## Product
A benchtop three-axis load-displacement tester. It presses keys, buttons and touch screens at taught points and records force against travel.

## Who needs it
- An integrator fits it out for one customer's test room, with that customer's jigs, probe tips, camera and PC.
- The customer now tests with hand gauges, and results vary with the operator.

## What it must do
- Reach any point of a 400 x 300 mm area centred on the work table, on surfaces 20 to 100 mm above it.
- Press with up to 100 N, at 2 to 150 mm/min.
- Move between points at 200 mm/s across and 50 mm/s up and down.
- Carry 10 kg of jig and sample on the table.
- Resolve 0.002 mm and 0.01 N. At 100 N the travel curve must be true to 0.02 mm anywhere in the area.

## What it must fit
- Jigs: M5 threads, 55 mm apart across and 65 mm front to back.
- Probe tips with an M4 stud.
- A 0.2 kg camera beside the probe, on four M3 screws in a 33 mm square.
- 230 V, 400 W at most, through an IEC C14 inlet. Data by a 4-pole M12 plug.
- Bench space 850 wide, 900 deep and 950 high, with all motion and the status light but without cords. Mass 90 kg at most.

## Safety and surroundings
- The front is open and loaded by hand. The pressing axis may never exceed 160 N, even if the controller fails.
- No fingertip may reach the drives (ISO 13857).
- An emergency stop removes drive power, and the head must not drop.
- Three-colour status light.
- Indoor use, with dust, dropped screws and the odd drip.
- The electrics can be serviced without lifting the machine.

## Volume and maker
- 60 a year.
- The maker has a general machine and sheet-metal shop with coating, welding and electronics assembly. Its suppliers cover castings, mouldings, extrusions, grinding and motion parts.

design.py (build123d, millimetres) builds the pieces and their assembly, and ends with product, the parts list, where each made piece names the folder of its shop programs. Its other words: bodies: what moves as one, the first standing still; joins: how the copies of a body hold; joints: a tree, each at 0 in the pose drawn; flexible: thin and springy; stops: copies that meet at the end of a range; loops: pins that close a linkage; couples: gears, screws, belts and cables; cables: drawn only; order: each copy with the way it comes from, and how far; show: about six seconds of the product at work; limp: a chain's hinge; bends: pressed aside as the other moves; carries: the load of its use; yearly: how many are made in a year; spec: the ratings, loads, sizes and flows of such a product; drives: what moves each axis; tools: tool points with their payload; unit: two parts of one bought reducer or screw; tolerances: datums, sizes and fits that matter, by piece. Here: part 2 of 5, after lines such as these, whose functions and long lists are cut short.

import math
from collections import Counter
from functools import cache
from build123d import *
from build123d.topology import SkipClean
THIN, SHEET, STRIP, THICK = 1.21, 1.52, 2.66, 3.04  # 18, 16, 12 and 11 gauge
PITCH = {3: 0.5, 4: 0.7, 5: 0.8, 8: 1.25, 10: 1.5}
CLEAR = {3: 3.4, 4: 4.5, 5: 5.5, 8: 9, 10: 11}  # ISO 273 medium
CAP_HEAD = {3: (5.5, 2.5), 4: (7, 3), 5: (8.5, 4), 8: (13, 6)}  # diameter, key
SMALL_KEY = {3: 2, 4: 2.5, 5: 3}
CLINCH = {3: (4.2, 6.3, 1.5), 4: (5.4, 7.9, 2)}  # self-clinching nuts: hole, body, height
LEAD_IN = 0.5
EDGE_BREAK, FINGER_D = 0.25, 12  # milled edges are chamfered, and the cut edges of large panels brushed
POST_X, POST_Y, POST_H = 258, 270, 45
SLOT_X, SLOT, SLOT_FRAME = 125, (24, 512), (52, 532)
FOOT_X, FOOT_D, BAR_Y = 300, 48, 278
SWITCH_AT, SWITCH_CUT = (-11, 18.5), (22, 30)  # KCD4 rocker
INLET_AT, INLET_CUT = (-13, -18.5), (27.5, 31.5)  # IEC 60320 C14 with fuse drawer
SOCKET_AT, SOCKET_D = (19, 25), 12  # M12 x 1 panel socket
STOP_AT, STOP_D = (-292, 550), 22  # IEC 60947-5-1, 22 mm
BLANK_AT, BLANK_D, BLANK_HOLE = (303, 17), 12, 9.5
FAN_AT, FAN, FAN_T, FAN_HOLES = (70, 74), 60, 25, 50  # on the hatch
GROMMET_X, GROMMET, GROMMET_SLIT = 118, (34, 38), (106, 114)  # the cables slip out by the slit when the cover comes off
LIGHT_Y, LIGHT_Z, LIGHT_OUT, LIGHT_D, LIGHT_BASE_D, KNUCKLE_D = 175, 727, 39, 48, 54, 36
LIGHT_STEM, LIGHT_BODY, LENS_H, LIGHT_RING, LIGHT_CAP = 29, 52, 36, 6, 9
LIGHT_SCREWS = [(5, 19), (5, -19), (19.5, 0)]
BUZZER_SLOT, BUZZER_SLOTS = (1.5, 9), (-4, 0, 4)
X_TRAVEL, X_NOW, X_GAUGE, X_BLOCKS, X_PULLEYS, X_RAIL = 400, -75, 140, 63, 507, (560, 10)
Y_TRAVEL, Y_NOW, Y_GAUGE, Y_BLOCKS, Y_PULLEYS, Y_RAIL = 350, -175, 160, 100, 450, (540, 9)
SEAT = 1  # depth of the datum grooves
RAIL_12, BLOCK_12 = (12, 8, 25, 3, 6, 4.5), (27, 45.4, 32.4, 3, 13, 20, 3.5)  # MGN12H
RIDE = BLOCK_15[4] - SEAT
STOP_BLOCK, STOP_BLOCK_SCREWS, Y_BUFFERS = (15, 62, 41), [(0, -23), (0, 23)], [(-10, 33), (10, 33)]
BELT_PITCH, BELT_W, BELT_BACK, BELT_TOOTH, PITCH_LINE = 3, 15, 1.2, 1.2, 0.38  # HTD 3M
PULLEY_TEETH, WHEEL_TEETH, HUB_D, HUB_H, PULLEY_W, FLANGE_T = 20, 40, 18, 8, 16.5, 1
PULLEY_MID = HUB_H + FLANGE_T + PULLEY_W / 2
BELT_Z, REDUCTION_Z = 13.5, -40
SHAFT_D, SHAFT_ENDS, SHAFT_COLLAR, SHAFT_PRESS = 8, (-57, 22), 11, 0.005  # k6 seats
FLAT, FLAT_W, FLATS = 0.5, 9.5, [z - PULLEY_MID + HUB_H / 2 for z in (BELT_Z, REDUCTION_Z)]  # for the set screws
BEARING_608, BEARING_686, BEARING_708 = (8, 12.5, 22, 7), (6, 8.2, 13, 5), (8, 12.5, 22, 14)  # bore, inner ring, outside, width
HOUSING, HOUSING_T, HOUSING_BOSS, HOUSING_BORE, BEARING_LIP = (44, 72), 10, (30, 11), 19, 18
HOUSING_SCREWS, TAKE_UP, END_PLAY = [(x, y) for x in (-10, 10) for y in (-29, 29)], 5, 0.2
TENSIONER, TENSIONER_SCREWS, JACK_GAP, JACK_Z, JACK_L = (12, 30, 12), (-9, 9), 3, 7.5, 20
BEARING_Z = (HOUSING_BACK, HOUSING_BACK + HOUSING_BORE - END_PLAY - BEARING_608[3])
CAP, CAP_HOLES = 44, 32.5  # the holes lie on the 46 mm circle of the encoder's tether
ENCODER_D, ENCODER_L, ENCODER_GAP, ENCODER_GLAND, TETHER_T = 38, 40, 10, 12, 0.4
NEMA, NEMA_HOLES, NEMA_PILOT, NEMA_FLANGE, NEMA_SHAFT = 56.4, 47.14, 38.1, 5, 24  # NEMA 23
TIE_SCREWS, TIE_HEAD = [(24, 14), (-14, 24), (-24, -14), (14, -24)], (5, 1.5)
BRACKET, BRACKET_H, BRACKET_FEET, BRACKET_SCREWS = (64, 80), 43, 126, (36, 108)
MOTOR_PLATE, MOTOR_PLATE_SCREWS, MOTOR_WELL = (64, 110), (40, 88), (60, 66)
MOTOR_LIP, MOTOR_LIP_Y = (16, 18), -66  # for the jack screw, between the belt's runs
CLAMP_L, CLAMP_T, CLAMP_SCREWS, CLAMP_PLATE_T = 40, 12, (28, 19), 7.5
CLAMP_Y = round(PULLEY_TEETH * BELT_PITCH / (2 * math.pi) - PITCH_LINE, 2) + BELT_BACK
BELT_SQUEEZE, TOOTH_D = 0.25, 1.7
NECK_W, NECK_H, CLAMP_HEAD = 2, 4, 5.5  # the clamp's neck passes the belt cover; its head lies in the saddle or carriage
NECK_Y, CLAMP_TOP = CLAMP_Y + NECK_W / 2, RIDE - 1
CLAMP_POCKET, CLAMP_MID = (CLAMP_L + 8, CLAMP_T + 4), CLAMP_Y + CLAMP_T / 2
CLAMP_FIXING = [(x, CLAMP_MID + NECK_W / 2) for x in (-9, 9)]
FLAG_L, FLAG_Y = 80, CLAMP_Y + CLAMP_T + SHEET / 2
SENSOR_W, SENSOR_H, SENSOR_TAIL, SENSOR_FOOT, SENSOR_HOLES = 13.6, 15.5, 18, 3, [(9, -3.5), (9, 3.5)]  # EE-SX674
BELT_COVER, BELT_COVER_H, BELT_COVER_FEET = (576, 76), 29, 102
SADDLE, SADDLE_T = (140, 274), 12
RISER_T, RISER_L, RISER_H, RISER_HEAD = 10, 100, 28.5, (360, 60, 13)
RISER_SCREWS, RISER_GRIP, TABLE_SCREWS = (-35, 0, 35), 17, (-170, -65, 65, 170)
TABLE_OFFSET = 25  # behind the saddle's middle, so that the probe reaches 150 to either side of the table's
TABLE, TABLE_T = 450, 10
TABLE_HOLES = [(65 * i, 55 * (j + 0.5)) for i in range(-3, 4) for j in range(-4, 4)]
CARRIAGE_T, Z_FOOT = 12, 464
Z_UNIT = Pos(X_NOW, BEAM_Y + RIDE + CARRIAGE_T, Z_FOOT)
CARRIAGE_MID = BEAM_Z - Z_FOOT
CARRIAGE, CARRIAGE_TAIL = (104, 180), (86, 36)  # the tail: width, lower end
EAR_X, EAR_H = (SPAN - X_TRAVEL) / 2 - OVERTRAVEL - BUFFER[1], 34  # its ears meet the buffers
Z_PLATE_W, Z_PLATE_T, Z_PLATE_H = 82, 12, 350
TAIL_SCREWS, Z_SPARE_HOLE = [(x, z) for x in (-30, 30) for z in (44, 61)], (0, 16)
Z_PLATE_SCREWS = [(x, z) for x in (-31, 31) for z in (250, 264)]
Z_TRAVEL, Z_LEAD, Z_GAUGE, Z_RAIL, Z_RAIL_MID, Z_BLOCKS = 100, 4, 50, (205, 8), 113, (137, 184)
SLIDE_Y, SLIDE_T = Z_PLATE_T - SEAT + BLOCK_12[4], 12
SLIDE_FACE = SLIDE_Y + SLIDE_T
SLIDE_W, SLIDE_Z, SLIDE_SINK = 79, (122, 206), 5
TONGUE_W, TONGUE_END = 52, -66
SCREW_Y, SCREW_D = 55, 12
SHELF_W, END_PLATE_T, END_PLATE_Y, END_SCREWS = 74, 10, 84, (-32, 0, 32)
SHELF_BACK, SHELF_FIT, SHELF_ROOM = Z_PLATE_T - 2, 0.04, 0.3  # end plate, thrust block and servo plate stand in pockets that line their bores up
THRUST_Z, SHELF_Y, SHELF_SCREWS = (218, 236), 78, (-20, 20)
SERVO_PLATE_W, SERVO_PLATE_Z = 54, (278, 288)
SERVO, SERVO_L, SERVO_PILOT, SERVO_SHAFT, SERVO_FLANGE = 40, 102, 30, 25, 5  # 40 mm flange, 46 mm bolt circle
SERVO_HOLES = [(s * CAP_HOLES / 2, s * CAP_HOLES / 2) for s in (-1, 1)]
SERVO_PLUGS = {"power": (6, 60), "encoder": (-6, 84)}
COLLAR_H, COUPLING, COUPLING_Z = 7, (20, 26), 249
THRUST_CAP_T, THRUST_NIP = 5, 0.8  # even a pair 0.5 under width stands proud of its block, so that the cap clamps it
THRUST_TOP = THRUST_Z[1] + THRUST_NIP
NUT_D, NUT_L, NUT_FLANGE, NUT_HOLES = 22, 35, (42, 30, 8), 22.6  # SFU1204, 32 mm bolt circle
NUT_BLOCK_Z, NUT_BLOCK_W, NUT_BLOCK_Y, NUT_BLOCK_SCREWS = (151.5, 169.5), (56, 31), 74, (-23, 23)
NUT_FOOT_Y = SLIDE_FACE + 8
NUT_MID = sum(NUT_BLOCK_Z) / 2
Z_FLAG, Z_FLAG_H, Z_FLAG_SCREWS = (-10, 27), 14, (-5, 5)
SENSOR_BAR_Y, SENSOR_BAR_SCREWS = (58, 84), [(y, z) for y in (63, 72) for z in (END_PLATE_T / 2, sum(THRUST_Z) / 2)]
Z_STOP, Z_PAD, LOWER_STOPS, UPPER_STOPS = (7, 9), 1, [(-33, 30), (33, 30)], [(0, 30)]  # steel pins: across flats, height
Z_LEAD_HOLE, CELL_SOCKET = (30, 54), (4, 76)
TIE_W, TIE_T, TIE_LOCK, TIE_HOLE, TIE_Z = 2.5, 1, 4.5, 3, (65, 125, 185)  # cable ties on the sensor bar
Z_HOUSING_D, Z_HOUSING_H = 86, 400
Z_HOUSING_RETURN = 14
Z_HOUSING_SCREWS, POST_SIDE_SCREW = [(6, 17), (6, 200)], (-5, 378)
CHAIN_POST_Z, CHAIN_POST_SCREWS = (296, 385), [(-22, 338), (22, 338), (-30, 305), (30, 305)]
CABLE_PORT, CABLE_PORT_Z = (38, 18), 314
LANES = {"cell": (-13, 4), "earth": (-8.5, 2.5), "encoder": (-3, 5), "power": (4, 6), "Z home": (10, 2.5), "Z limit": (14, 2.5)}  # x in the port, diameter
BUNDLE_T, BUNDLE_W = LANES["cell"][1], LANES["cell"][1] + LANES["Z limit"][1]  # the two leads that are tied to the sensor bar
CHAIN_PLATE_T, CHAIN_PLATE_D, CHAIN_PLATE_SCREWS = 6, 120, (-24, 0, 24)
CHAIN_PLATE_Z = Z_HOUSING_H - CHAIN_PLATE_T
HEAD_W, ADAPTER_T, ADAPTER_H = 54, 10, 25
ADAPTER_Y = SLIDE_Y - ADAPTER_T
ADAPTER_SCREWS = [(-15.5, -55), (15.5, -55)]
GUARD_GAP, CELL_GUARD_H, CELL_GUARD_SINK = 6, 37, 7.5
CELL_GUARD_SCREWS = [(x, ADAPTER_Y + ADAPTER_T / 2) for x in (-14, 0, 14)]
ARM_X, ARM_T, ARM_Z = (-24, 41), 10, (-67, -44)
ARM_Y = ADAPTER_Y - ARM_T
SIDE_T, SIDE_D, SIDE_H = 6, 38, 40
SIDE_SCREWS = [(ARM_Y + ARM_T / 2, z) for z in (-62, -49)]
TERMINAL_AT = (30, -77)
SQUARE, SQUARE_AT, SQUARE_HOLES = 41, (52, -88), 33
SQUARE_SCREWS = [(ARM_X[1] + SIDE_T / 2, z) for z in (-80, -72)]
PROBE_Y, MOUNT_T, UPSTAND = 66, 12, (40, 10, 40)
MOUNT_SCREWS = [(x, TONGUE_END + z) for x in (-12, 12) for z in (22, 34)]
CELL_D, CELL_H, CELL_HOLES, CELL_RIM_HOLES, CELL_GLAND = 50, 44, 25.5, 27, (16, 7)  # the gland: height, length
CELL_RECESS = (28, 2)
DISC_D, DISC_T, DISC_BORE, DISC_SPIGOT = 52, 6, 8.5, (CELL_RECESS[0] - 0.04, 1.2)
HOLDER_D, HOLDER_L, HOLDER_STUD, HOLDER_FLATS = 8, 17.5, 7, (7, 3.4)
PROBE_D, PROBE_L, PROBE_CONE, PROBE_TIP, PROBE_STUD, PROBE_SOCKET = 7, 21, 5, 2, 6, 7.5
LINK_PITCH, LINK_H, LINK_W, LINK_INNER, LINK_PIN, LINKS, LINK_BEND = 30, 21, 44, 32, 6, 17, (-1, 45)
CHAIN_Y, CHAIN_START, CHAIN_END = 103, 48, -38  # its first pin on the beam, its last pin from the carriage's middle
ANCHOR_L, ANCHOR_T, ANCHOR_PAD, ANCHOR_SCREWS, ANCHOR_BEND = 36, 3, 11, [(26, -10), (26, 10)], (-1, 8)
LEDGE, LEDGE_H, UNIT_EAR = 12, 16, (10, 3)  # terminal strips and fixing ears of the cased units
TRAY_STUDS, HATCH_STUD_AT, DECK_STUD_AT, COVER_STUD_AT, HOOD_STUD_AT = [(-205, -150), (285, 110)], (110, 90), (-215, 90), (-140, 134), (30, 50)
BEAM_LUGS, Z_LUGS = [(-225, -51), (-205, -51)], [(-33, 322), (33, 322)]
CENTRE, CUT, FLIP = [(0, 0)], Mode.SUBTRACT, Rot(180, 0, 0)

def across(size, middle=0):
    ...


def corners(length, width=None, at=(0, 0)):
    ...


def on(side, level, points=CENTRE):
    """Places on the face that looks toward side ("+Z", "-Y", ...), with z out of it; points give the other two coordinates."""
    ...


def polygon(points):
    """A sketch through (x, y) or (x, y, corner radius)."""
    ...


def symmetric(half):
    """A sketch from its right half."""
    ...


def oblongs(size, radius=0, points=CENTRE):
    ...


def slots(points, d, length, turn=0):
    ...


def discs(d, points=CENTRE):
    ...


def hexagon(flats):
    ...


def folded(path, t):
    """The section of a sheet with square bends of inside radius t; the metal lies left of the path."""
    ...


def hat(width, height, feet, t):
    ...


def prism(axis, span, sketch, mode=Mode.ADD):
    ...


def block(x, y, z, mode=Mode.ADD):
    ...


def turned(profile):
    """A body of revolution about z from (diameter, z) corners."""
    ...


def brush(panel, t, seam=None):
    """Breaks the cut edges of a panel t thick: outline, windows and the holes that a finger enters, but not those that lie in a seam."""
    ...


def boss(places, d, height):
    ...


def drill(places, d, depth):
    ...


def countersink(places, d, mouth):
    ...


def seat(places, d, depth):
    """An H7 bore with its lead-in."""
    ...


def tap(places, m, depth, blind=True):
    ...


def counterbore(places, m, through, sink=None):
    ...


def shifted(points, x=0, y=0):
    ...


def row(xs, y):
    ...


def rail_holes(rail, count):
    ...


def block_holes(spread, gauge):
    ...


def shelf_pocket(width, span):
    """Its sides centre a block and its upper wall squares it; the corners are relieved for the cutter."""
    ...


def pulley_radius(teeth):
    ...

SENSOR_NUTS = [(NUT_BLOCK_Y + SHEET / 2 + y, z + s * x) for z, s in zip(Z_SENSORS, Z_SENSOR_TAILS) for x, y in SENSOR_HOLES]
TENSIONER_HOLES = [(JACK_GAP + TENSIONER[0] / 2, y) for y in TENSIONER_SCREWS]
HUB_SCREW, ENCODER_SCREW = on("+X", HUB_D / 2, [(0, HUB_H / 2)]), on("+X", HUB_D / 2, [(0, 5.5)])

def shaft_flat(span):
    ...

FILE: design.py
def pulley_shaft_profile():
    """The bearings are pressed on either side of the collar; the pulleys slip over the ends."""
    end, fit, width = SHAFT_D - 0.02, SHAFT_D + SHAFT_PRESS, BEARING_608[3]
    (low, high), (rear, front) = SHAFT_ENDS, BEARING_Z
    return [(end - 2 * LEAD_IN, low), (end, low + LEAD_IN), (end, rear - 1), (fit, rear), (fit, rear + width), (SHAFT_COLLAR, rear + width),
            (SHAFT_COLLAR, front), (fit, front), (fit, front + width), (end, front + width + 1), (end, high - LEAD_IN), (end - 2 * LEAD_IN, high)]


@cache
def make_pulley_shaft():
    with BuildPart() as shaft:
        turned([(0, SHAFT_ENDS[0]), *pulley_shaft_profile(), (0, SHAFT_ENDS[1])])
        for z in FLATS:
            shaft_flat(across(FLAT_W, z))
    return shaft.part


def stepper_face(level):
    """NEMA 23: pilot and four holes for clinch nuts."""
    drill(on("+Z", level), NEMA_PILOT + 0.3, THICK)
    drill(on("+Z", level, corners(NEMA_HOLES)), CLINCH[4][0], THICK)


def make_x_motor_bracket():
    with BuildPart() as bracket:
        prism("X", across(BRACKET[0]), hat(BRACKET[1], BRACKET_H, BRACKET_FEET, THICK))
        stepper_face(BRACKET_H)
        prism("Z", (0, THICK), slots(corners(*BRACKET_SCREWS), 6, 4), CUT)
    return bracket.part


def make_y_motor_plate():
    with BuildPart() as plate:
        prism("Z", (-THICK, 0), oblongs(MOTOR_PLATE, 4))
        prism("X", across(MOTOR_LIP[0]), folded([(-MOTOR_PLATE[1] / 2, 0), (MOTOR_LIP_Y, 0), (MOTOR_LIP_Y, -MOTOR_LIP[1])], THICK))
        stepper_face(0)
        prism("Z", (-THICK, 0), slots(corners(*MOTOR_PLATE_SCREWS), CLEAR[5], TAKE_UP, turn=90), CUT)
    return plate.part


@cache
def make_tension_block():
    """Its jack screw pushes a housing or a motor mount along its slots; the origin is under the screw's tip"""
    with BuildPart() as tensioner:
        length, width, height = TENSIONER
        block((JACK_GAP, JACK_GAP + length), across(width), (0, height))
        counterbore(on("+Z", height, TENSIONER_HOLES), 4, height)
        tap(on("+X", JACK_GAP + length, [(0, JACK_Z)]), 4, length, blind=False)
    return tensioner.part


@cache
def make_stop_block():
    """Carries two buffers in the saddle's way"""
    with BuildPart() as stop:
        length, width, height = STOP_BLOCK
        block(across(length), across(width), (0, height))
        counterbore(on("+Z", height, STOP_BLOCK_SCREWS), 5, height, height / 2)
        tap(on("-X", -length / 2, Y_BUFFERS), 4, 8)
    return stop.part


@cache
def make_belt_clamp():
    with BuildPart() as clamp:
        head = RIDE + NECK_H
        block(across(CLAMP_L), (CLAMP_Y, CLAMP_Y + CLAMP_T), (1, head + CLAMP_HEAD))
        block(across(CLAMP_L), (CLAMP_Y + NECK_W, CLAMP_Y + CLAMP_T), (CLAMP_TOP, head), CUT)
        drill(on("+Y", CLAMP_Y + CLAMP_T, corners(*CLAMP_SCREWS, (0, BELT_Z))), CLEAR[3], CLAMP_T)
        tap(on("+Z", head + CLAMP_HEAD, CLAMP_FIXING), 4, CLAMP_HEAD, blind=False)
    return clamp.part


@cache
def make_sensor_flag():
    with BuildPart() as flag:
        half = [(CLAMP_L / 2, 0.7), (CLAMP_L / 2, 8), (FLAG_L / 2, 8, 1), (FLAG_L / 2, 18, 1), (CLAMP_L / 2, 18), (CLAMP_L / 2, CLAMP_TOP)]
        prism("Y", across(SHEET, FLAG_Y), symmetric(half))
        drill(on("+Y", FLAG_Y + SHEET / 2, corners(*CLAMP_SCREWS, (0, BELT_Z))), CLEAR[3], SHEET)
    return flag.part


# ================================================================ table
def make_saddle():
    with BuildPart() as saddle:
        prism("Z", (0, SADDLE_T), oblongs(SADDLE, 3))
        block(across(SADDLE[0]), across(BELT_COVER[1] + 4), (0, NECK_H), CUT)  # passes over the belt cover
        prism("Z", (0, NECK_H + CLAMP_HEAD), oblongs(CLAMP_POCKET, 3.5, [(0, CLAMP_MID)]), CUT)
        drill(on("+Z", SADDLE_T, CLAMP_FIXING), CLEAR[4], SADDLE_T)
        counterbore(on("+Z", SADDLE_T, block_holes(Y_BLOCKS, Y_GAUGE)), 4, SADDLE_T)
        for s in (-1, 1):
            block(across(SADDLE[0]), (s * (SLOT_X - RISER_T / 2), s * SADDLE[1] / 2), (SADDLE_T - SEAT, SADDLE_T), CUT)
            tap(on("+Z", SADDLE_T - SEAT, row(RISER_SCREWS, s * SLOT_X)), 4, SADDLE_T, blind=False)
    return saddle.part


@cache
def make_riser():
    """A slim neck passes the dust lips; the wide head is the table's rib."""
    with BuildPart() as riser:
        length, width, height = RISER_HEAD
        prism("Z", (0, RISER_H), slots(CENTRE, RISER_T, RISER_L - RISER_T))
        prism("Z", (RISER_H - height, RISER_H), oblongs((length, width), 6))
        counterbore(on("+Z", RISER_H, row(RISER_SCREWS, 0)), 4, RISER_H, RISER_H - RISER_GRIP)
        tap(on("+Z", RISER_H, row(TABLE_SCREWS, 0)), 5, height, blind=False)
    return riser.part


def make_table():
    with BuildPart() as table:
        prism("Z", (0, TABLE_T), oblongs((TABLE, TABLE), 4))
        chamfer(table.faces().filter_by(Axis.Z).edges(), EDGE_BREAK)
        tap(on("+Z", TABLE_T, TABLE_HOLES), 5, TABLE_T, blind=False)
        counterbore(on("+Z", TABLE_T, [(x - TABLE_OFFSET, y) for x in TABLE_SCREWS for y in (-SLOT_X, SLOT_X)]), 5, TABLE_T)
    return table.part


# ================================================================ Z unit
CARRIAGE_SCREWS, CARRIAGE_CLAMP = ([(x, CARRIAGE_MID - y) for x, y in holes] for holes in (block_holes(X_BLOCKS, X_GAUGE), CLAMP_FIXING))
Z_BLOCK_AT = [(x, z) for x in across(Z_GAUGE) for z in Z_BLOCKS]
SLIDE_SCREWS = [p for at in Z_BLOCK_AT for p in corners(BLOCK_12[5], at=at)]
Z_RAIL_SCREWS = [(x, Z_RAIL_MID + z) for x in across(Z_GAUGE) for z in rail_holes(RAIL_12, Z_RAIL[1])]
THRUST_SCREWS, SERVO_PLATE_SCREWS = row(SHELF_SCREWS, sum(THRUST_Z) / 2), row(SHELF_SCREWS, sum(SERVO_PLATE_Z) / 2)
ON_SCREW = [(0, SCREW_Y)]


def make_x_carriage():
    with BuildPart() as carriage:
        low, high = across(CARRIAGE[1], CARRIAGE_MID)
        tail, wide = CARRIAGE_TAIL[0] / 2, CARRIAGE[0] / 2
        ears = [(EAR_X, low, 3), (EAR_X, low + EAR_H, 3), (wide, low + EAR_H, 7), (wide, high - EAR_H, 7), (EAR_X, high - EAR_H, 3), (EAR_X, high, 3)]
        prism("Y", (-CARRIAGE_T, 0), symmetric([(tail, CARRIAGE_TAIL[1]), (tail, low, 7), *ears]))
        block(across(CARRIAGE[0]), (-CARRIAGE_T, NECK_H - CARRIAGE_T), across(BELT_COVER[1] + 4, CARRIAGE_MID), CUT)
        prism("Y", (-CARRIAGE_T, NECK_H + CLAMP_HEAD - CARRIAGE_T), oblongs(CLAMP_POCKET, 3.5, [(0, CARRIAGE_MID - CLAMP_MID)]), CUT)
        drill(on("+Y", 0, CARRIAGE_CLAMP), CLEAR[4], CARRIAGE_T)
        counterbore(on("+Y", 0, CARRIAGE_SCREWS), 4, CARRIAGE_T)
        counterbore(on("-Y", -CARRIAGE_T, TAIL_SCREWS), 3, CARRIAGE_T)
        tap(on("+Y", 0, Z_PLATE_SCREWS), 4, CARRIAGE_T, blind=False)
    return carriage.part


def make_z_plate():
    with BuildPart() as plate:
        block(across(Z_PLATE_W), (0, Z_PLATE_T), (0, Z_PLATE_H))
        grooves = oblongs((RAIL_12[0] + 2, Z_RAIL[0] + 8), 3.5, row(across(Z_GAUGE + 2), Z_RAIL_MID))
        prism("Y", (Z_PLATE_T - SEAT, Z_PLATE_T), grooves, CUT)
        for width, span in ((SHELF_W, (-END_PLATE_T, END_PLATE_T)), (SHELF_W, THRUST_Z), (SERVO_PLATE_W, SERVO_PLATE_Z)):
            prism("Y", (SHELF_BACK, Z_PLATE_T), shelf_pocket(width, span), CUT)
        prism("Y", (0, Z_PLATE_T), oblongs(CABLE_PORT, 7, [(0, CABLE_PORT_Z)]), CUT)
        tap(on("+Y", Z_PLATE_T - SEAT, Z_RAIL_SCREWS), 3, 6)
        drill(on("+Y", Z_PLATE_T, CARRIAGE_CLAMP), 9, Z_PLATE_T)  # room for the belt clamp's screws, reached with the slide down
        tap(on("+Y", Z_PLATE_T, Z_LUGS), 4, Z_PLATE_T, blind=False)
        counterbore(on("+Y", Z_PLATE_T, Z_PLATE_SCREWS), 4, Z_PLATE_T)
        counterbore(on("+Y", Z_PLATE_T, CHAIN_POST_SCREWS), 5, Z_PLATE_T)
        counterbore(on("-Y", 0, row(END_SCREWS, END_PLATE_T / 2) + SERVO_PLATE_SCREWS), 4, Z_PLATE_T)
        counterbore(on("-Y", 0, THRUST_SCREWS), 5, Z_PLATE_T)
        tap(on("-Y", 0, [*TAIL_SCREWS, Z_SPARE_HOLE]), 3, Z_PLATE_T, blind=False)
        tap(on("-X", -Z_PLATE_W / 2, Z_HOUSING_SCREWS) + on("+X", Z_PLATE_W / 2, Z_HOUSING_SCREWS), 3, 6)
    return plate.part


def make_z_slide():
    with BuildPart() as slide:
        half = [(TONGUE_W / 2, TONGUE_END), (TONGUE_W / 2, SLIDE_Z[0], 2.5), (SLIDE_W / 2, SLIDE_Z[0]), (SLIDE_W / 2, SLIDE_Z[1], 3)]
        prism("Y", (SLIDE_Y, SLIDE_FACE), symmetric(half))
        counterbore(on("+Y", SLIDE_FACE, SLIDE_SCREWS), 3, SLIDE_T, SLIDE_SINK)
        tap(on("+Y", SLIDE_FACE, row(NUT_BLOCK_SCREWS, NUT_MID)), 5, SLIDE_T, blind=False)
        tap(on("+Y", SLIDE_FACE, MOUNT_SCREWS), 4, 7.5)
        tap(on("+Y", SLIDE_FACE, ADAPTER_SCREWS), 4, SLIDE_T, blind=False)
    return slide.part


def make_nut_housing():
    """Its screws are tightened from the front with the slide at the top, once the nut has settled on the mounted screw."""
    with BuildPart() as housing:
        foot, nose = NUT_BLOCK_W[0] / 2, NUT_BLOCK_W[1] / 2
        prism("Z", NUT_BLOCK_Z, symmetric([(foot, SLIDE_FACE), (foot, NUT_FOOT_Y), (nose, NUT_FOOT_Y, 2.5), (nose, NUT_BLOCK_Y, 2)]))
        seat(on("-Z", NUT_BLOCK_Z[0], ON_SCREW), NUT_D, NUT_L)
        tap(on("-Z", NUT_BLOCK_Z[0], corners(NUT_HOLES, at=ON_SCREW[0])), 4, 9.5)
        drill(on("-Y", SLIDE_FACE, row(NUT_BLOCK_SCREWS, NUT_MID)), CLEAR[5], NUT_FOOT_Y - SLIDE_FACE)
        tap(on("+Y", NUT_BLOCK_Y, row(Z_FLAG_SCREWS, NUT_MID)), 3, 5.5)
    return housing.part


def make_end_plate():
    with BuildPart() as plate:
        block(across(SHELF_W), (SHELF_BACK, END_PLATE_Y), (0, END_PLATE_T))
        prism("Z", (0, END_PLATE_T), oblongs((TONGUE_W + 5, SLIDE_T + 4), 3.5, [(0, SLIDE_Y + SLIDE_T / 2)]), CUT)
        drill(on("+Z", END_PLATE_T, ON_SCREW), 11, END_PLATE_T)
        seat(on("+Z", END_PLATE_T, ON_SCREW), BEARING_686[2], BEARING_686[3] + 0.5)  # the floating bearing
        drill(on("+Z", END_PLATE_T, [CELL_SOCKET]), 8.2, END_PLATE_T)  # M8 x 1 panel socket
        tap(on("+Z", END_PLATE_T, LOWER_STOPS), 3, 6)
        tap(on("-Y", SHELF_BACK, row(END_SCREWS, END_PLATE_T / 2)), 4, 7.5)
        tap(on("+X", SHELF_W / 2, SENSOR_BAR_SCREWS[::2]), 3, 6)
    return plate.part


def make_thrust_block():
    with BuildPart() as thrust:
        low, high = THRUST_Z
        block(across(SHELF_W), (SHELF_BACK, SHELF_Y), THRUST_Z)
        drill(on("+Z", high, ON_SCREW), BEARING_LIP, high - low)
        seat(on("+Z", high, ON_SCREW), BEARING_708[2], BEARING_708[3] - THRUST_NIP)
        tap(on("+Z", high, corners(CAP_HOLES, at=ON_SCREW[0])), 3, 7.5)
        drill(on("+Z", high, [Z_LEAD_HOLE]), 9, high - low)
        tap(on("-Z", low, UPPER_STOPS), 3, 6)
        tap(on("-Y", SHELF_BACK, THRUST_SCREWS), 5, 13)
        tap(on("+X", SHELF_W / 2, SENSOR_BAR_SCREWS[1::2]), 3, 6)
    return thrust.part


def make_thrust_cap():
    with BuildPart() as cap:
        prism("Z", (0, THRUST_CAP_T), oblongs((CAP, CAP), 3))
        drill(on("+Z", THRUST_CAP_T), BEARING_LIP, THRUST_CAP_T)
        drill(on("+Z", THRUST_CAP_T, corners(CAP_HOLES)), CLEAR[3], THRUST_CAP_T)
    return cap.part


def make_servo_plate():
    with BuildPart() as plate:
        low, high = SERVO_PLATE_Z
        prism("Z", SERVO_PLATE_Z, symmetric([(SERVO_PLATE_W / 2, SHELF_BACK), (SERVO_PLATE_W / 2, SHELF_Y - 2, 4)]))
        seat(on("+Z", high, ON_SCREW), SERVO_PILOT, high - low)
        tap(on("+Z", high, shifted(SERVO_HOLES, 0, SCREW_Y)), 4, high - low, blind=False)
        tap(on("-Y", SHELF_BACK, SERVO_PLATE_SCREWS), 4, 12)
    return plate.part


def make_sensor_bar():
    with BuildPart() as bar:
        face = SHELF_W / 2 + SHEET
        block((SHELF_W / 2, face), SENSOR_BAR_Y, (0, THRUST_Z[1]))
        drill(on("+X", face, SENSOR_BAR_SCREWS), 3.8, SHEET)
        drill(on("+X", face, SENSOR_NUTS), CLINCH[3][0], SHEET)
        drill(on("+X", face, [(SENSOR_BAR_Y[0] + BUNDLE_W + TIE_T / 2, z) for z in TIE_Z]), TIE_HOLE, SHEET)
    return bar.part


def make_z_flag():
    with BuildPart() as flag:
        prism("Y", (NUT_BLOCK_Y, NUT_BLOCK_Y + SHEET), oblongs((Z_FLAG[1] - Z_FLAG[0], Z_FLAG_H), 1, [(sum(Z_FLAG) / 2, NUT_MID)]))
        drill(on("+Y", NUT_BLOCK_Y + SHEET, row(Z_FLAG_SCREWS, NUT_MID)), CLEAR[3], SHEET)
    return flag.part


def make_z_hood(mode, brushed):
    """Too deep to fold in one: the right wall is a piece of its own, butt-welded and dressed."""
    with BuildPart() as housing:
        half, front, top = Z_PLATE_W / 2 + THIN, Z_HOUSING_D, Z_HOUSING_H
        prism("Z", (0, top - 2 * THIN), folded([(half, 0.5), (half, front), (-half, front), (-half, 0.5)], THIN))
        prism("X", across(Z_PLATE_W - 2 * THIN), folded([(front, top - 10), (front, top), (1, top)], THIN))
        for side, s in (("-X", -1), ("+X", 1)):
            wall = (s * half, s * (half - THIN))
            block(wall, (-CARRIAGE_T, front - 2 * THIN - 0.5), (CHAIN_POST_Z[0], top))
            drill(on(side, s * half, [*Z_HOUSING_SCREWS, POST_SIDE_SCREW]), 3.8, THIN)
        drill(on("+Z", top, [HOOD_STUD_AT]), 4, THIN)
        block((half - THIN, half), (-CARRIAGE_T, front - Z_HOUSING_RETURN), (0, top), mode)
        if brushed:
            lid = half - 2 * THIN
            brush(housing, THIN, seam=lambda at: math.isclose(abs(at.X), lid, abs_tol=0.01))
            for s in (-1, 1):  # in the lid's seams the brush reaches the upper edges only
                prism("Y", (0, front), polygon([(s * lid, top), (s * (lid - EDGE_BREAK), top), (s * lid, top - EDGE_BREAK)]), CUT)
    return housing.part


def make_z_housing(brushed=True):
    return make_z_hood(CUT, brushed)


def make_z_housing_wall(brushed=True):
    return make_z_hood(Mode.INTERSECT, brushed)


def make_chain_post():
    with BuildPart() as post:
        block(across(Z_PLATE_W), (-CARRIAGE_T, 0), CHAIN_POST_Z)
        prism("Y", (-CARRIAGE_T, 0), oblongs(CABLE_PORT, 7, [(0, CABLE_PORT_Z)]), CUT)
        tap(on("+Y", 0, CHAIN_POST_SCREWS), 5, CARRIAGE_T, blind=False)
        tap(on("+Z", CHAIN_POST_Z[1], row(CHAIN_PLATE_SCREWS, -CARRIAGE_T / 2)), 4, 9)
        tap(on("-X", -Z_PLATE_W / 2, [POST_SIDE_SCREW]) + on("+X", Z_PLATE_W / 2, [POST_SIDE_SCREW]), 3, 6)
    return post.part


def make_chain_spacer():
    with BuildPart() as spacer:
        block(across(Z_PLATE_W - 1), (-CARRIAGE_T, 0), (CHAIN_POST_Z[1], CHAIN_PLATE_Z))
        drill(on("+Z", CHAIN_PLATE_Z, row(CHAIN_PLATE_SCREWS, -CARRIAGE_T / 2)), CLEAR[4], CHAIN_PLATE_Z - CHAIN_POST_Z[1])
    return spacer.part


def make_chain_plate():
    with BuildPart() as plate:
        fixing = on("+Z", Z_HOUSING_H, row(CHAIN_PLATE_SCREWS, -CARRIAGE_T / 2))
        prism("Z", (CHAIN_PLATE_Z, Z_HOUSING_H), oblongs((Z_PLATE_W - 1, CHAIN_PLATE_D), 3, [(0, -CHAIN_PLATE_D / 2)]))
        drill(fixing, CLEAR[4], CHAIN_PLATE_T)
        countersink(fixing, CLEAR[4], 8.96)  # ISO 10642 M4
        tap(on("+Z", Z_HOUSING_H, shifted(ANCHOR_SCREWS, CHAIN_END, CHAIN_Y - Z_UNIT.position.Y)), 3, CHAIN_PLATE_T, blind=False)
    return plate.part


# ================================================================ head
def make_cell_mount():
    with BuildPart() as mount:
        top = TONGUE_END + MOUNT_T
        prism("Z", (TONGUE_END, top), symmetric([(TONGUE_W / 2, SLIDE_FACE), (TONGUE_W / 2, PROBE_Y + TONGUE_W / 2, 24)]))
        block(across(UPSTAND[0]), (SLIDE_FACE, SLIDE_FACE + UPSTAND[1]), (top, TONGUE_END + UPSTAND[2]))
        drill(on("+Z", top, corners(CELL_HOLES, at=(0, PROBE_Y))), CLEAR[4], MOUNT_T)
        drill(on("-Y", SLIDE_FACE, MOUNT_SCREWS), CLEAR[4], UPSTAND[1])
    return mount.part


def make_head_adapter():
    with BuildPart() as adapter:
        block(across(HEAD_W), (ADAPTER_Y, SLIDE_Y), (TONGUE_END, TONGUE_END + ADAPTER_H))
        drill(on("+Y", SLIDE_Y, ADAPTER_SCREWS), CLEAR[4], ADAPTER_T)
        tap(on("-Z", TONGUE_END, CELL_GUARD_SCREWS), 3, 5.5)
    return adapter.part


def make_cell_guard():
    with BuildPart() as guard:
        low = TONGUE_END - GUARD_GAP - CELL_GUARD_H
        block(across(HEAD_W), (ADAPTER_Y, SLIDE_FACE), (low, low + CELL_GUARD_H))
        counterbore(on("-Z", low, CELL_GUARD_SCREWS), 3, CELL_GUARD_H, CELL_GUARD_SINK)
    return guard.part


def make_bracket_bar():
    with BuildPart() as bar:
        block(ARM_X, (ARM_Y, ADAPTER_Y), ARM_Z)
        counterbore(on("-Y", ARM_Y, ADAPTER_SCREWS), 4, ARM_T)
        tap(on("+X", ARM_X[1], SIDE_SCREWS), 3, 7)
    return bar.part


def make_bracket_side():
    with BuildPart() as side:
        outer = ARM_X[1] + SIDE_T
        block((ARM_X[1], outer), (ARM_Y, ARM_Y + SIDE_D), (ARM_Z[1] - SIDE_H, ARM_Z[1]))
        drill(on("+X", outer, SIDE_SCREWS), CLEAR[3], SIDE_T)
        tap(on("+X", outer, [TERMINAL_AT]), 4, SIDE_T, blind=False)
        tap(on("+Y", ARM_Y + SIDE_D, SQUARE_SCREWS), 3, 6)
    return side.part


def make_accessory_plate():
    with BuildPart() as plate:
        front = ARM_Y + SIDE_D + THICK
        prism("Y", (front - THICK, front), oblongs((SQUARE, SQUARE), 3, [SQUARE_AT]))
        drill(on("+Y", front, SQUARE_SCREWS), CLEAR[3], THICK)
        countersink(on("+Y", front, SQUARE_SCREWS), CLEAR[3], 6.72)  # ISO 10642 M3, flush under the camera
        tap(on("+Y", front, corners(SQUARE_HOLES, at=SQUARE_AT)), 3, THICK, blind=False)
    return plate.part


def stop_disc_profile():
    d, high = DISC_SPIGOT
    return [(DISC_D - 4, -DISC_T), (DISC_D, 2 - DISC_T), (DISC_D, -LEAD_IN), (DISC_D - 2 * LEAD_IN, 0), (d, 0), (d, high - 0.3), (d - 0.6, high)]


def make_stop_disc():
    """Centred in the cell's rim: the stop nut on the probe holder meets it before the cell is overloaded."""
    with BuildPart() as disc:
        turned([(DISC_BORE, -DISC_T), *stop_disc_profile(), (DISC_BORE, DISC_SPIGOT[1])])
        counterbore(on("-Z", -DISC_T, corners(CELL_RIM_HOLES)), 3, DISC_T)
    return disc.part


def stud_profile(m, length):
    """A stud on z = 0 with its relief and its chamfer."""
    root = round(m - 1.4 * PITCH[m], 1)
    return [(root, 0), (root, 1.5), (m, 1.5), (m, length - (m - root) / 2), (root, length)]


def probe_holder_profile():
    return [(HOLDER_D - 0.8, -HOLDER_L), (HOLDER_D, 0.4 - HOLDER_L), (HOLDER_D, 0), *stud_profile(5, HOLDER_STUD)]


def make_probe_holder():
    """Threaded outside for the stop nuts; a spanner holds its flats while the probe is changed."""
    with BuildPart() as holder:
        flats, high = HOLDER_FLATS
        turned([(0, -HOLDER_L), *probe_holder_profile(), (0, HOLDER_STUD)])
        tap(on("-Z", -HOLDER_L), 4, PROBE_SOCKET)
        for s in (-1, 1):
            block(across(HOLDER_D), (s * flats / 2, s * HOLDER_D), (-HOLDER_L, high - HOLDER_L), CUT)
    return holder.part


def probe_profile():
    return [(PROBE_TIP, -PROBE_L), (PROBE_TIP, 2 - PROBE_L), (PROBE_D, PROBE_CONE - PROBE_L), (PROBE_D, 0), *stud_profile(4, PROBE_STUD)]


def make_probe():
    with BuildPart() as probe:
        turned([(0, -PROBE_L), *probe_profile(), (0, PROBE_STUD)])
    return probe.part

# ================================================================ bought parts
@cache
def make_cap_screw(m, length):
    with BuildPart() as screw:
        head, key = CAP_HEAD[m]
        turned([(0, -length), (0.8 * m, -length), (m, 0.1 * m - length), (m, 0), (head, 0), (head, 0.9 * m), (0.9 * head, m), (0, m)])
        prism("Z", (0.45 * m, m), hexagon(key), CUT)
    return screw.part


@cache
def make_button_screw(m, length):
    with BuildPart() as screw:
        head, high = 1.9 * m, 0.55 * m
        turned([(0, -length), (m, -length), (m, 0), (head, 0), (head, 0.15 * high), (0.85 * head, 0.55 * high), (0.45 * head, high), (0, high)])
        prism("Z", (0.2 * high, high), hexagon(SMALL_KEY[m]), CUT)
    return screw.part


@cache
def make_flat_screw(m, length):
    with BuildPart() as screw:
        turned([(0, -length), (m, -length), (m, -0.62 * m), (2.24 * m, 0), (0, 0)])
        prism("Z", (-0.44 * m, 0), hexagon(SMALL_KEY[m]), CUT)
    return screw.part


@cache
def make_set_screw(m, length):
    with BuildPart() as screw:
        boss(on("-Z", 0), m, length)
        prism("Z", (-m / 2, 0), hexagon(m / 2), CUT)
    return screw.part


@cache
def make_ring(bore, outside, height):
    """Washers, pads, spacers, standoffs, pins and lenses."""
    with BuildPart() as ring:
        turned([(bore, 0), (outside, 0), (outside, height), (bore, height)])
    return ring.part


@cache
def make_clinch_nut(m):
    with BuildPart() as nut:
        shank, body, height = CLINCH[m]
        turned([(m, -0.9), (shank, -0.9), (shank, 0), (body, 0), (body, height), (m, height)])
    return nut.part


@cache
def make_rivet(d, grip):
    with BuildPart() as rivet:
        head, high = 1.75 * d, 0.6 * d
        turned([(0, high), (d, 0.75 * high), (head, 0), (d, 0), (d, -grip), (head, -grip), (d, -grip - 0.75 * high), (0, -grip - high)])
    return rivet.part


@cache
def make_nut(m, flats, height):
    with BuildPart() as nut:
        prism("Z", (0, height), hexagon(flats))
        drill(on("+Z", height), m, height)
    return nut.part


@cache
def make_locking_nut():
    """M4, with a nylon insert."""
    with BuildPart() as nut:
        prism("Z", (0, 3.2), hexagon(7))
        turned([(0, 3.2), (6.6, 3.2), (5.6, 5), (0, 5)])
        drill(on("+Z", 5), 4, 5)
    return nut.part


@cache
def make_race(fit, split, width):
    """A bearing ring; the balls are drawn as a ridge of the outer ring that runs in the inner ring's groove."""
    with BuildPart() as race:
        turned([(fit, 0), (split, 0), (split, width / 2 - 1), (split - 1.2, width / 2), (split, width / 2 + 1), (split, width), (fit, width)])
    return race.part


def make_inner_ring(bearing):
    return make_race(bearing[0], bearing[1], bearing[3])


def make_outer_ring(bearing):
    return make_race(bearing[2], bearing[1] + 0.04, bearing[3])


@cache
def make_deck_post():
    with BuildPart() as post:
        prism("Z", (0, POST_H), hexagon(10))
        boss(on("-Z", 0), 5, 8)
        drill(on("+Z", POST_H), 5, 12)
    return post.part


@cache
def make_foot():
    with BuildPart() as foot:
        turned([(0, 0), (FOOT_D, 0, 1), (FOOT_D, 7, 2), (28, 16, 2), (10, 16), (10, 44), (0, 44)])
    return foot.part


@cache
def make_buffer(d, height, m):
    with BuildPart() as buffer:
        turned([(0, -1.6 * m), (m, -1.6 * m), (m, 0), (d, 0), (d, height, 1), (0, height)])
    return buffer.part


@cache
def make_z_stop():
    with BuildPart() as pin:
        prism("Z", (0, Z_STOP[1]), hexagon(Z_STOP[0]))
        boss(on("-Z", 0), 3, 5)
    return pin.part


def rail_section(rail, play=0):
    half, high = rail[0] / 2 + play, rail[1]
    return symmetric([(half, 0), (half, 0.55 * high), (half - 0.1 * high, 0.65 * high), (half - 0.1 * high, 0.72 * high), (half, 0.82 * high), (half, high + play)])


@cache
def make_rail(rail, length, count):
    with BuildPart() as guide:
        holes = on("+Z", rail[1], row(rail_holes(rail, count), 0))
        prism("X", across(length), rail_section(rail))
        drill(holes, rail[3] + 0.5, rail[1])
        drill(holes, rail[4], rail[5])
    return guide.part


@cache
def make_rail_block(rail, size, nipple=None):
    with BuildPart() as runner:
        width, length, steel, low, high, holes, depth = size
        block(across(steel), across(width), (low, high))
        block(across(length), across(width - 1), (low, high - 0.6))
        prism("X", across(length), rail_section(rail, 0.03), CUT)
        drill(on("+Z", high, corners(holes)), rail[3], depth)
        if nipple:
            boss(on("+X", length / 2, [(0, nipple[2])]), *nipple[:2])
    return runner.part


@cache
def make_pulley(teeth):
    """z = 0 is the end of the hub."""
    with BuildPart() as pulley:
        radius, (low, high) = pulley_radius(teeth), across(PULLEY_W, PULLEY_MID)
        with BuildSketch(Plane.XY.offset(low)):
            Circle(radius)
            with PolarLocations(radius - 0.35, teeth):
                Circle(0.95, mode=CUT)
        extrude(amount=PULLEY_W)
        boss(on("-Z", low) + on("+Z", high), 2 * radius + 6, FLANGE_T)
        boss(on("+Z", 0), HUB_D, HUB_H)
        drill(on("-Z", 0), SHAFT_D, high + FLANGE_T)
        drill(HUB_SCREW, 4, HUB_D / 2)
    return pulley.part


def make_belt(centres, teeth=PULLEY_TEETH, clamp=0):
    """Round a wheel of that many teeth at the origin and a small pulley at x = centres; teeth are drawn on the free spans, in step with a clamp so far from the middle."""
    with BuildPart() as belt:
        big, small = pulley_radius(teeth), pulley_radius(PULLEY_TEETH)
        sine = (big - small) / centres
        cosine = math.sqrt(1 - sine**2)
        for grow, mode in ((BELT_BACK, Mode.ADD), (0, CUT)):
            a, b = big + grow, small + grow
            with BuildSketch():
                with BuildLine():
                    left = ThreePointArc((a * sine, a * cosine), (-a, 0), (a * sine, -a * cosine))
                    right = ThreePointArc((centres + b * sine, -b * cosine), (centres + b, 0), (centres + b * sine, b * cosine))
                    Line(left @ 1, right @ 0)
                    Line(right @ 1, left @ 0)
                make_face()
            extrude(amount=BELT_W / 2, both=True, mode=mode)
        phase = (centres / 2 + clamp + BELT_PITCH / 2) % BELT_PITCH
        spans = [(big * sine + (s + phase) * cosine, side * (big * cosine - (s + phase) * sine - BELT_TOOTH + TOOTH_D / 2))
                 for side in (-1, 1) for s in range(3 * BELT_PITCH, int(centres) - 3 * BELT_PITCH, BELT_PITCH)]
        boss(on("+Z", -BELT_W / 2, spans), TOOTH_D, BELT_W)
    return belt.part


@cache
def make_clamp_plate():
    """Its grooves have the belt's tooth form; when its lands meet the clamp, the belt's back is squeezed by a fifth."""
    with BuildPart() as plate:
        face, way = CLAMP_Y - BELT_BACK + BELT_SQUEEZE, across(BELT_W + 0.4, BELT_Z)
        grooves = [((k + 0.5) * BELT_PITCH, face - BELT_TOOTH + TOOTH_D / 2 + 0.5) for k in range(-7, 7)]
        block(across(CLAMP_L), (CLAMP_Y - CLAMP_PLATE_T, CLAMP_Y), across(25, BELT_Z))
        block(across(CLAMP_L), (face, CLAMP_Y), way, CUT)
        prism("Z", way, slots(grooves, TOOTH_D, 1, turn=90), CUT)
        drill(on("+Y", CLAMP_Y, corners(*CLAMP_SCREWS, (0, BELT_Z))), 3, CLAMP_PLATE_T)
    return plate.part


def motor_case(size, length, flange, holes, notch):
    """A square motor behind z = 0 with its corners fluted for the screws."""
    prism("Z", (-length, 0), oblongs((size, size), 4))
    prism("Z", (-length, -flange), oblongs((2 * notch, 2 * notch), 4, corners(size)), CUT)
    drill(on("+Z", 0, holes), CLEAR[4], flange)


def make_stepper(length):
    with BuildPart() as motor:
        motor_case(NEMA, length, NEMA_FLANGE, corners(NEMA_HOLES), 9)
        for z in (-12, 16 - length):  # seams of the end bells
            for s in (-1, 1):
                block(across(NEMA), across(0.8, s * NEMA / 2), across(0.6, z), CUT)
                block(across(0.8, s * NEMA / 2), across(NEMA), across(0.6, z), CUT)
        drill(on("-Z", -length, TIE_SCREWS), *TIE_HEAD)
        boss(on("+Z", 0), NEMA_PILOT, 1.6)
        drill(on("+Z", 1.6), SHAFT_D + 0.1, length + 1.6)
        drill(on("-Z", -length), 11, 2)
    return motor.part


@cache
def make_tie_screw_head():
    with BuildPart() as head:
        d, high = TIE_HEAD
        turned([(0, 0), (d - 0.4, 0), (d - 0.4, high, 0.6), (0, high)])
        for size in ((2.8, 0.7), (0.7, 2.8)):
            prism("Z", (high - 1, high), oblongs(size), CUT)
    return head.part


def make_motor_shaft(inside, outside, flat=0):
    with BuildPart() as shaft:
        turned([(0, -inside), (SHAFT_D, -inside), (SHAFT_D, outside - LEAD_IN), (SHAFT_D - 2 * LEAD_IN, outside), (0, outside)])
        if flat:
            shaft_flat((outside - flat, outside))
    return shaft.part


def make_servo():
    with BuildPart() as motor:
        motor_case(SERVO, SERVO_L, SERVO_FLANGE, [(x, -y) for x, y in SERVO_HOLES], 8)
        boss(on("+Z", 0), SERVO_PILOT - 0.02, 2.5)
        drill(on("+Z", 2.5), SHAFT_D + 0.1, 63)
        for x, z in SERVO_PLUGS.values():
            block(across(11, x), (SERVO / 2, SERVO / 2 + 10), (-z, -z - 14))
    return motor.part


@cache
def make_encoder():
    """z = 0 is the underside of its spring tether."""
    with BuildPart() as encoder:
        top, reach = ENCODER_GAP + ENCODER_L, CAP_HOLES / math.sqrt(2)
        turned([(12.1, ENCODER_GAP), (ENCODER_D, ENCODER_GAP), (ENCODER_D, top, 2), (0, top), (0, 32), (12.1, 32)])
        for s in (-1, 1):
            block(across(8), (s * 17, s * (17 + TETHER_T)), (0, ENCODER_GAP))
            block(across(8), (s * 17, s * (reach + 3.5)), (0, TETHER_T))
        drill(on("+Z", TETHER_T, [(0, -reach), (0, reach)]), CLEAR[3], TETHER_T)
        boss(on("+X", ENCODER_D / 2 - 1, [(0, top - 7)]), 7, ENCODER_GLAND + 1)
    return encoder.part


@cache
def make_encoder_hub():
    with BuildPart() as hub:
        turned([(SHAFT_D, 1.5), (HUB_D, 1.5), (HUB_D, ENCODER_GAP - 0.5), (12, ENCODER_GAP - 0.5), (12, 31), (SHAFT_D, 31)])
        drill(ENCODER_SCREW, 4, HUB_D / 2)
    return hub.part


@cache
def make_slot_sensor():
    with BuildPart() as sensor:
        block((-3, SENSOR_TAIL), across(SENSOR_W), (0, SENSOR_FOOT))
        block((13, SENSOR_TAIL), across(SENSOR_W), (0, 8))
        block((-3, 3), across(SENSOR_W), (0, SENSOR_H))
        block((-3, 3), across(5), (SENSOR_H - 9, SENSOR_H), CUT)
        drill(on("+Z", SENSOR_FOOT, SENSOR_HOLES), 3.5, SENSOR_FOOT)
    return sensor.part


def make_ball_screw():
    with BuildPart() as screw:
        journal, shoulder, top = BEARING_686[0] + SHAFT_PRESS, THRUST_TOP - BEARING_708[3], COUPLING_Z + 11
        turned([(0, 4), (journal, 4), (journal, END_PLATE_T), (7.5, END_PLATE_T), (7.5, END_PLATE_T + 1), (SCREW_D, END_PLATE_T + 1),
                (SCREW_D, shoulder), (SHAFT_D, shoulder), (SHAFT_D, top), (0, top)])
    return screw.part


def make_ball_nut():
    with BuildPart() as nut:
        d, flats, thick = NUT_FLANGE
        boss(on("-Z", 0), d, thick)
        block(across(d), across(flats), (-thick, 0), Mode.INTERSECT)
        boss(on("+Z", 0), NUT_D - 0.03, NUT_L - thick)
        drill(on("-Z", -thick), SCREW_D + 0.1, NUT_L)
        drill(on("+Z", 0, corners(NUT_HOLES)), CLEAR[4], thick)
    return nut.part


def make_coupling():
    with BuildPart() as coupling:
        d, length = COUPLING
        turned([(SHAFT_D, 0), (d, 0), (d, 9), (d - 4, 9), (d - 4, 11), (d, 11), (d, 15), (d - 4, 15), (d - 4, 17), (d, 17), (d, length), (SHAFT_D, length)])
        for z in ((0, 9), (17, length)):
            block((0, d), across(1), z, CUT)
    return coupling.part


def make_load_cell():
    with BuildPart() as cell:
        d, deep = CELL_RECESS
        turned([(0, 0), (HOLDER_D, 0), (HOLDER_D, deep), (d, deep), (d, 0.3), (d + 0.6, 0), (CELL_D, 0), (CELL_D, CELL_H, 1), (0, CELL_H)])
        boss(on("-X", 1 - CELL_D / 2, [(0, CELL_GLAND[0])]), 10, CELL_GLAND[1] + 1)
        drill(on("-Z", 0), 5, HOLDER_STUD + 1)
        drill(on("-Z", 0, corners(CELL_RIM_HOLES)), 3, 7)
        drill(on("+Z", CELL_H, corners(CELL_HOLES)), 4, 9)
    return cell.part


def make_cell_socket():
    with BuildPart() as socket:
        turned([(0, -9), (8, -9), (8, -2), (11, -2), (11, 0), (8, 0), (8, 16), (0, 16)])
    return socket.part


def make_cell_plug():
    with BuildPart() as elbow:
        turned([(0, -21), (10, -21, 2), (10, -3), (8, -3), (8, -9), (0, -9)])
        boss(on("-X", 0, [(0, -16)]), 7, 14)
    return elbow.part


@cache
def make_wire_saddle():
    with BuildPart() as clip:
        block((-29.5, 4), across(8), (0, 3))
        prism("Y", across(8), oblongs((24, 20), 2, [(-17.5, 10)]))
        prism("Y", across(8), oblongs((20, 16), 1, [(-17.5, 10)]), CUT)
        drill(on("+Z", 3), CLEAR[3], 3)
    return clip.part


@cache
def make_cable_tie():
    """Drawn shut round the sensor bar's rear edge and two leads; the origin is that edge's inner corner."""
    with BuildPart() as tie:
        loop, middle = (BUNDLE_T + SHEET, BUNDLE_W), ((SHEET - BUNDLE_T) / 2, BUNDLE_W / 2)
        prism("Z", across(TIE_W), oblongs([side + 2 * TIE_T for side in loop], TIE_T, [middle]))
        prism("Z", across(TIE_W), oblongs(loop, 0, [middle]), CUT)
        block(across(TIE_LOCK, middle[0]), (-TIE_LOCK, 0), across(TIE_LOCK))
    return tie.part


def link_cheeks(pin_x, root_x, outer):
    """A chain link's side plates round one pin: the outer pair with holes, or the inner pair with pins."""
    span = (LINK_W / 2 - 2.8, LINK_W / 2) if outer else (LINK_INNER / 2, LINK_W / 2 - 3)
    for side, s in (("-Y", -1), ("+Y", 1)):
        prism("Y", (s * span[0], s * span[1]), discs(LINK_H, [(pin_x, 0)]))
        block((pin_x, root_x), (s * span[0], s * span[1]), across(LINK_H))
        block(across(8, root_x), (s * LINK_INNER / 2, s * LINK_W / 2), across(LINK_H))
        if outer:
            drill(on(side, s * span[1], [(pin_x, 0)]), LINK_PIN + 0.2, 3)
        else:
            boss(on(side, s * span[1], [(pin_x, 0)]), LINK_PIN, 2.5)


@cache
def make_chain_link():
    """Pins at x = 0 and one pitch on; it bends toward -z."""
    with BuildPart() as link:
        middle = LINK_PITCH / 2
        link_cheeks(0, middle, outer=True)
        link_cheeks(LINK_PITCH, middle, outer=False)
        for s, length in ((1, LINK_PITCH - 0.6), (-1, 14)):
            block(across(8, middle), across(LINK_INNER), (s * LINK_H / 2, s * (LINK_H / 2 - 2)))
            block(across(length, middle), across(LINK_INNER - 0.6), (s * LINK_H / 2, s * (LINK_H / 2 - 2)))
    return link.part


def make_chain_anchor(outer):
    with BuildPart() as anchor:
        link_cheeks(0, LINK_PITCH / 2, outer)
        for s in (-1, 1):
            ear = [(19, -LINK_H / 2), (ANCHOR_L, 0, 4), (ANCHOR_L, LINK_H / 2), (19, LINK_H / 2)]
            prism("Y", (s * LINK_W / 2, s * (LINK_W / 2 - 2)), polygon(ear))
        block((-6.6, 19), across(LINK_INNER - 0.6), (-LINK_H / 2, 2 - LINK_H / 2))  # keeps the end link nearly straight
        block((11, 19), across(LINK_INNER), (-LINK_H / 2, 2 - LINK_H / 2))
        block((11, ANCHOR_L), across(LINK_W), (ANCHOR_PAD - ANCHOR_T, ANCHOR_PAD))
        drill(on("+Z", ANCHOR_PAD, ANCHOR_SCREWS), CLEAR[3], ANCHOR_T)
    return anchor.part


def make_grommet():
    with BuildPart() as grommet:
        prism("Z", (-SHEET, 0), oblongs(GROMMET, 5))
        for lip in ((0, 1), (-SHEET - 1, -SHEET)):
            prism("Z", lip, oblongs((GROMMET[0] + 2, GROMMET[1] + 2), 6))
        prism("Z", (-SHEET - 1, 1), oblongs((GROMMET[0] - 4, GROMMET[1] - 4), 3), CUT)
    return grommet.part


def make_port_grommet():
    """Lines the port through chain post and Z plate, and grips each cable in a hole of its size."""
    with BuildPart() as grommet:
        width, height = CABLE_PORT
        prism("Y", (-CARRIAGE_T, Z_PLATE_T), oblongs(CABLE_PORT, 7))
        for lip in ((-CARRIAGE_T - 1, -CARRIAGE_T), (Z_PLATE_T, Z_PLATE_T + 1)):
            prism("Y", lip, oblongs((width + 2, height + 2), 8))
        prism("Y", (0, Z_PLATE_T + 1), oblongs((width - 3, height - 3), 5.5), CUT)
        for x, d in LANES.values():
            drill(on("+Y", 0, [(x, 0)]), d, CARRIAGE_T + 1)
    return grommet.part


def make_blanking_plug():
    with BuildPart() as blank:
        shank = BLANK_HOLE - 0.1
        turned([(0, 1.2), (BLANK_D - 2, 1.2), (BLANK_D, 0), (shank, 0), (shank, -SHEET), (shank + 0.8, -SHEET), (shank - 0.6, -7), (shank - 1.6, -7), (shank - 1.6, 0), (0, 0)])
        for size in ((BLANK_D, 1.5), (1.5, BLANK_D)):
            prism("Z", (-7, 0), oblongs(size), CUT)
    return blank.part


def make_light_base():
    """z = 0 lies on the column; x is the swivel's axis."""
    with BuildPart() as base:
        turned([(0, 0), (LIGHT_BASE_D, 0), (LIGHT_BASE_D, 10, 3), (24, 10, 3), (24, LIGHT_OUT - KNUCKLE_D / 2 - 0.5), (0, LIGHT_OUT - KNUCKLE_D / 2 - 0.5)])
        block((-11, 0), across(20), (12, LIGHT_OUT))
        boss(on("-X", 0, [(0, LIGHT_OUT)]), KNUCKLE_D, 15)
        fillet(base.faces().filter_by(Axis.X).sort_by(Axis.X)[0].edges(), 3)
        drill(on("-X", -15, [(0, LIGHT_OUT)]), 10, 2)
        drill(on("-X", -15, [(0, LIGHT_OUT)]), CLEAR[4], 15)
        drill(on("+X", 0, [(0, LIGHT_OUT)]), 14.2, 3.5)
        counterbore(on("+Z", 10, LIGHT_SCREWS), 4, 10)
    return base.part


LIGHT_THREADS = on("-Y", -3) + on("-Z", -LIGHT_STEM - LIGHT_BODY - 2)


def make_light_body():
    """The origin is the swivel, whose axis is y."""
    with BuildPart() as body:
        low, neck = -LIGHT_STEM - LIGHT_BODY, -KNUCKLE_D / 2 - 0.5
        turned([(0, low), (LIGHT_D, low), (LIGHT_D, -LIGHT_STEM, 5), (20, -LIGHT_STEM), (20, neck), (0, neck)])
        block(across(18), (0, 9), (-LIGHT_STEM, 0))
        boss(on("+Y", 0), KNUCKLE_D, 15)
        fillet(body.faces().filter_by(Axis.Y).sort_by(Axis.Y)[-1].edges(), 3)
        lens_spigot("-Z", low)
        prism("X", (-LIGHT_D / 2, 2 - LIGHT_D / 2), oblongs(BUZZER_SLOT, 0, row(BUZZER_SLOTS, low + BUZZER_SLOT[1])), CUT)
        boss(on("-Y", 0), 14, 3)
        drill(LIGHT_THREADS, 4, 16)
    return body.part


def lens_spigot(side, level):
    boss(on(side, level), LIGHT_D - 6.2, 2)


@cache
def make_light_ring():
    with BuildPart() as ring:
        boss(on("+Z", 0), LIGHT_D, LIGHT_RING)
        lens_spigot("-Z", 0)
        lens_spigot("+Z", LIGHT_RING)
        drill(on("-Z", -2), CLEAR[4], LIGHT_RING + 4)
    return ring.part


def make_light_cap():
    with BuildPart() as cap:
        turned([(0, 0), (LIGHT_D, 0, 2), (LIGHT_D, LIGHT_CAP), (0, LIGHT_CAP)])
        lens_spigot("+Z", LIGHT_CAP)
        counterbore(on("-Z", 0), 4, LIGHT_CAP + 2, 3)
    return cap.part


def make_stop_shroud():
    with BuildPart() as shroud:
        turned([(STOP_D + 0.4, 0), (50, 0), (50, 22, 20), (38, 41), (34, 41), (45, 22, 18), (45, 2), (STOP_D + 0.4, 2)])
        prism("X", across(50), symmetric([(7, 16, 5), (15, 42)]), CUT)
    return shroud.part


def make_stop_button():
    with BuildPart() as button:
        turned([(0, -14), (STOP_D, -14), (STOP_D, 2), (29, 2), (29, 12), (18, 12), (18, 21), (32, 21), (32, 32, 5), (0, 33)])
    return button.part


def make_reset_button():
    with BuildPart() as button:
        turned([(0, -14), (STOP_D, -14), (STOP_D, 0), (29, 0), (29, 10, 2), (23, 10), (23, 9), (0, 9)])
    return button.part


def make_stop_contacts():
    with BuildPart() as contacts:
        block(across(30), across(40), (-40, 0))
        drill(on("+Z", 0), STOP_D, 14)
    return contacts.part


def snap_in_body(cut, bezel, depth):
    """A panel part with its bezel on z = 0 and two barbs behind the sheet."""
    prism("Z", (0, 2.5), oblongs(bezel, 2))
    block(across(cut[0] - 0.2), across(cut[1] - 0.2), (-depth, 0))
    for s in (-1, 1):
        edge = s * (cut[1] / 2 - 0.1)
        prism("X", across(8), polygon([(edge, -SHEET), (edge + s * 0.6, -SHEET), (edge, -10)]))


def make_mains_switch():
    with BuildPart() as switch:
        snap_in_body(SWITCH_CUT, (25, 33), 24)
    return switch.part


def make_switch_rocker():
    with BuildPart() as rocker:
        prism("X", across(18), polygon([(-12, 2.5), (12, 2.5), (12, 3.5), (0, 4.5), (-11, 9)]))
    return rocker.part


def make_mains_inlet():
    with BuildPart() as inlet:
        snap_in_body(INLET_CUT, (31, 35), 22)
        prism("Z", (-14, 2.5), symmetric([(12.2, -2.5, 1), (12.2, 9), (7.5, 14)]), CUT)
        prism("Z", (-14, -1), oblongs((2, 4), 0, [(-7, 4), (7, 4), (0, 8)]))
        prism("Z", (2.5, 3.5), oblongs((24, 9), 1, [(0, -10)]))  # fuse drawer
    return inlet.part


def make_data_socket():
    with BuildPart() as socket:
        turned([(0, -12), (SOCKET_D, -12), (SOCKET_D, 0), (16, 0), (16, 2), (13, 2), (13, 7), (9, 7), (9, 0), (0, 0)])
    return socket.part


def make_fan():
    with BuildPart() as fan:
        prism("Z", (0, FAN_T), oblongs((FAN, FAN), 4))
        drill(on("+Z", FAN_T), FAN - 3, FAN_T)
        boss(on("+Z", 2), 26, FAN_T - 2)
        with Locations((0, 0, FAN_T - 1)), PolarLocations(20, 4):
            Box(19, 3, 2)
        with Locations((0, 0, 11)), PolarLocations(19, 7):
            Box(16, 16, 1, rotation=(45, 0, 0))
        drill(on("+Z", FAN_T, corners(FAN_HOLES)), 4, FAN_T)
    return fan.part


def cased(length, width, height):
    """An electrical unit with room for a terminal strip along its -y side, and cooling slots on top."""
    block(across(length), (LEDGE - width / 2, width / 2), (0, height))
    ribs = range(-int(length / 16) + 1, int(length / 16))
    prism("Z", (height - 2, height), oblongs((3, width - LEDGE - 16), 0, [(8 * k, LEDGE / 2) for k in ribs]), CUT)


@cache
def make_terminal_strip(size):
    with BuildPart() as strip:
        length, width, _ = size
        block(across(length - 8), (-width / 2, LEDGE - width / 2), (2, LEDGE_H))
    return strip.part
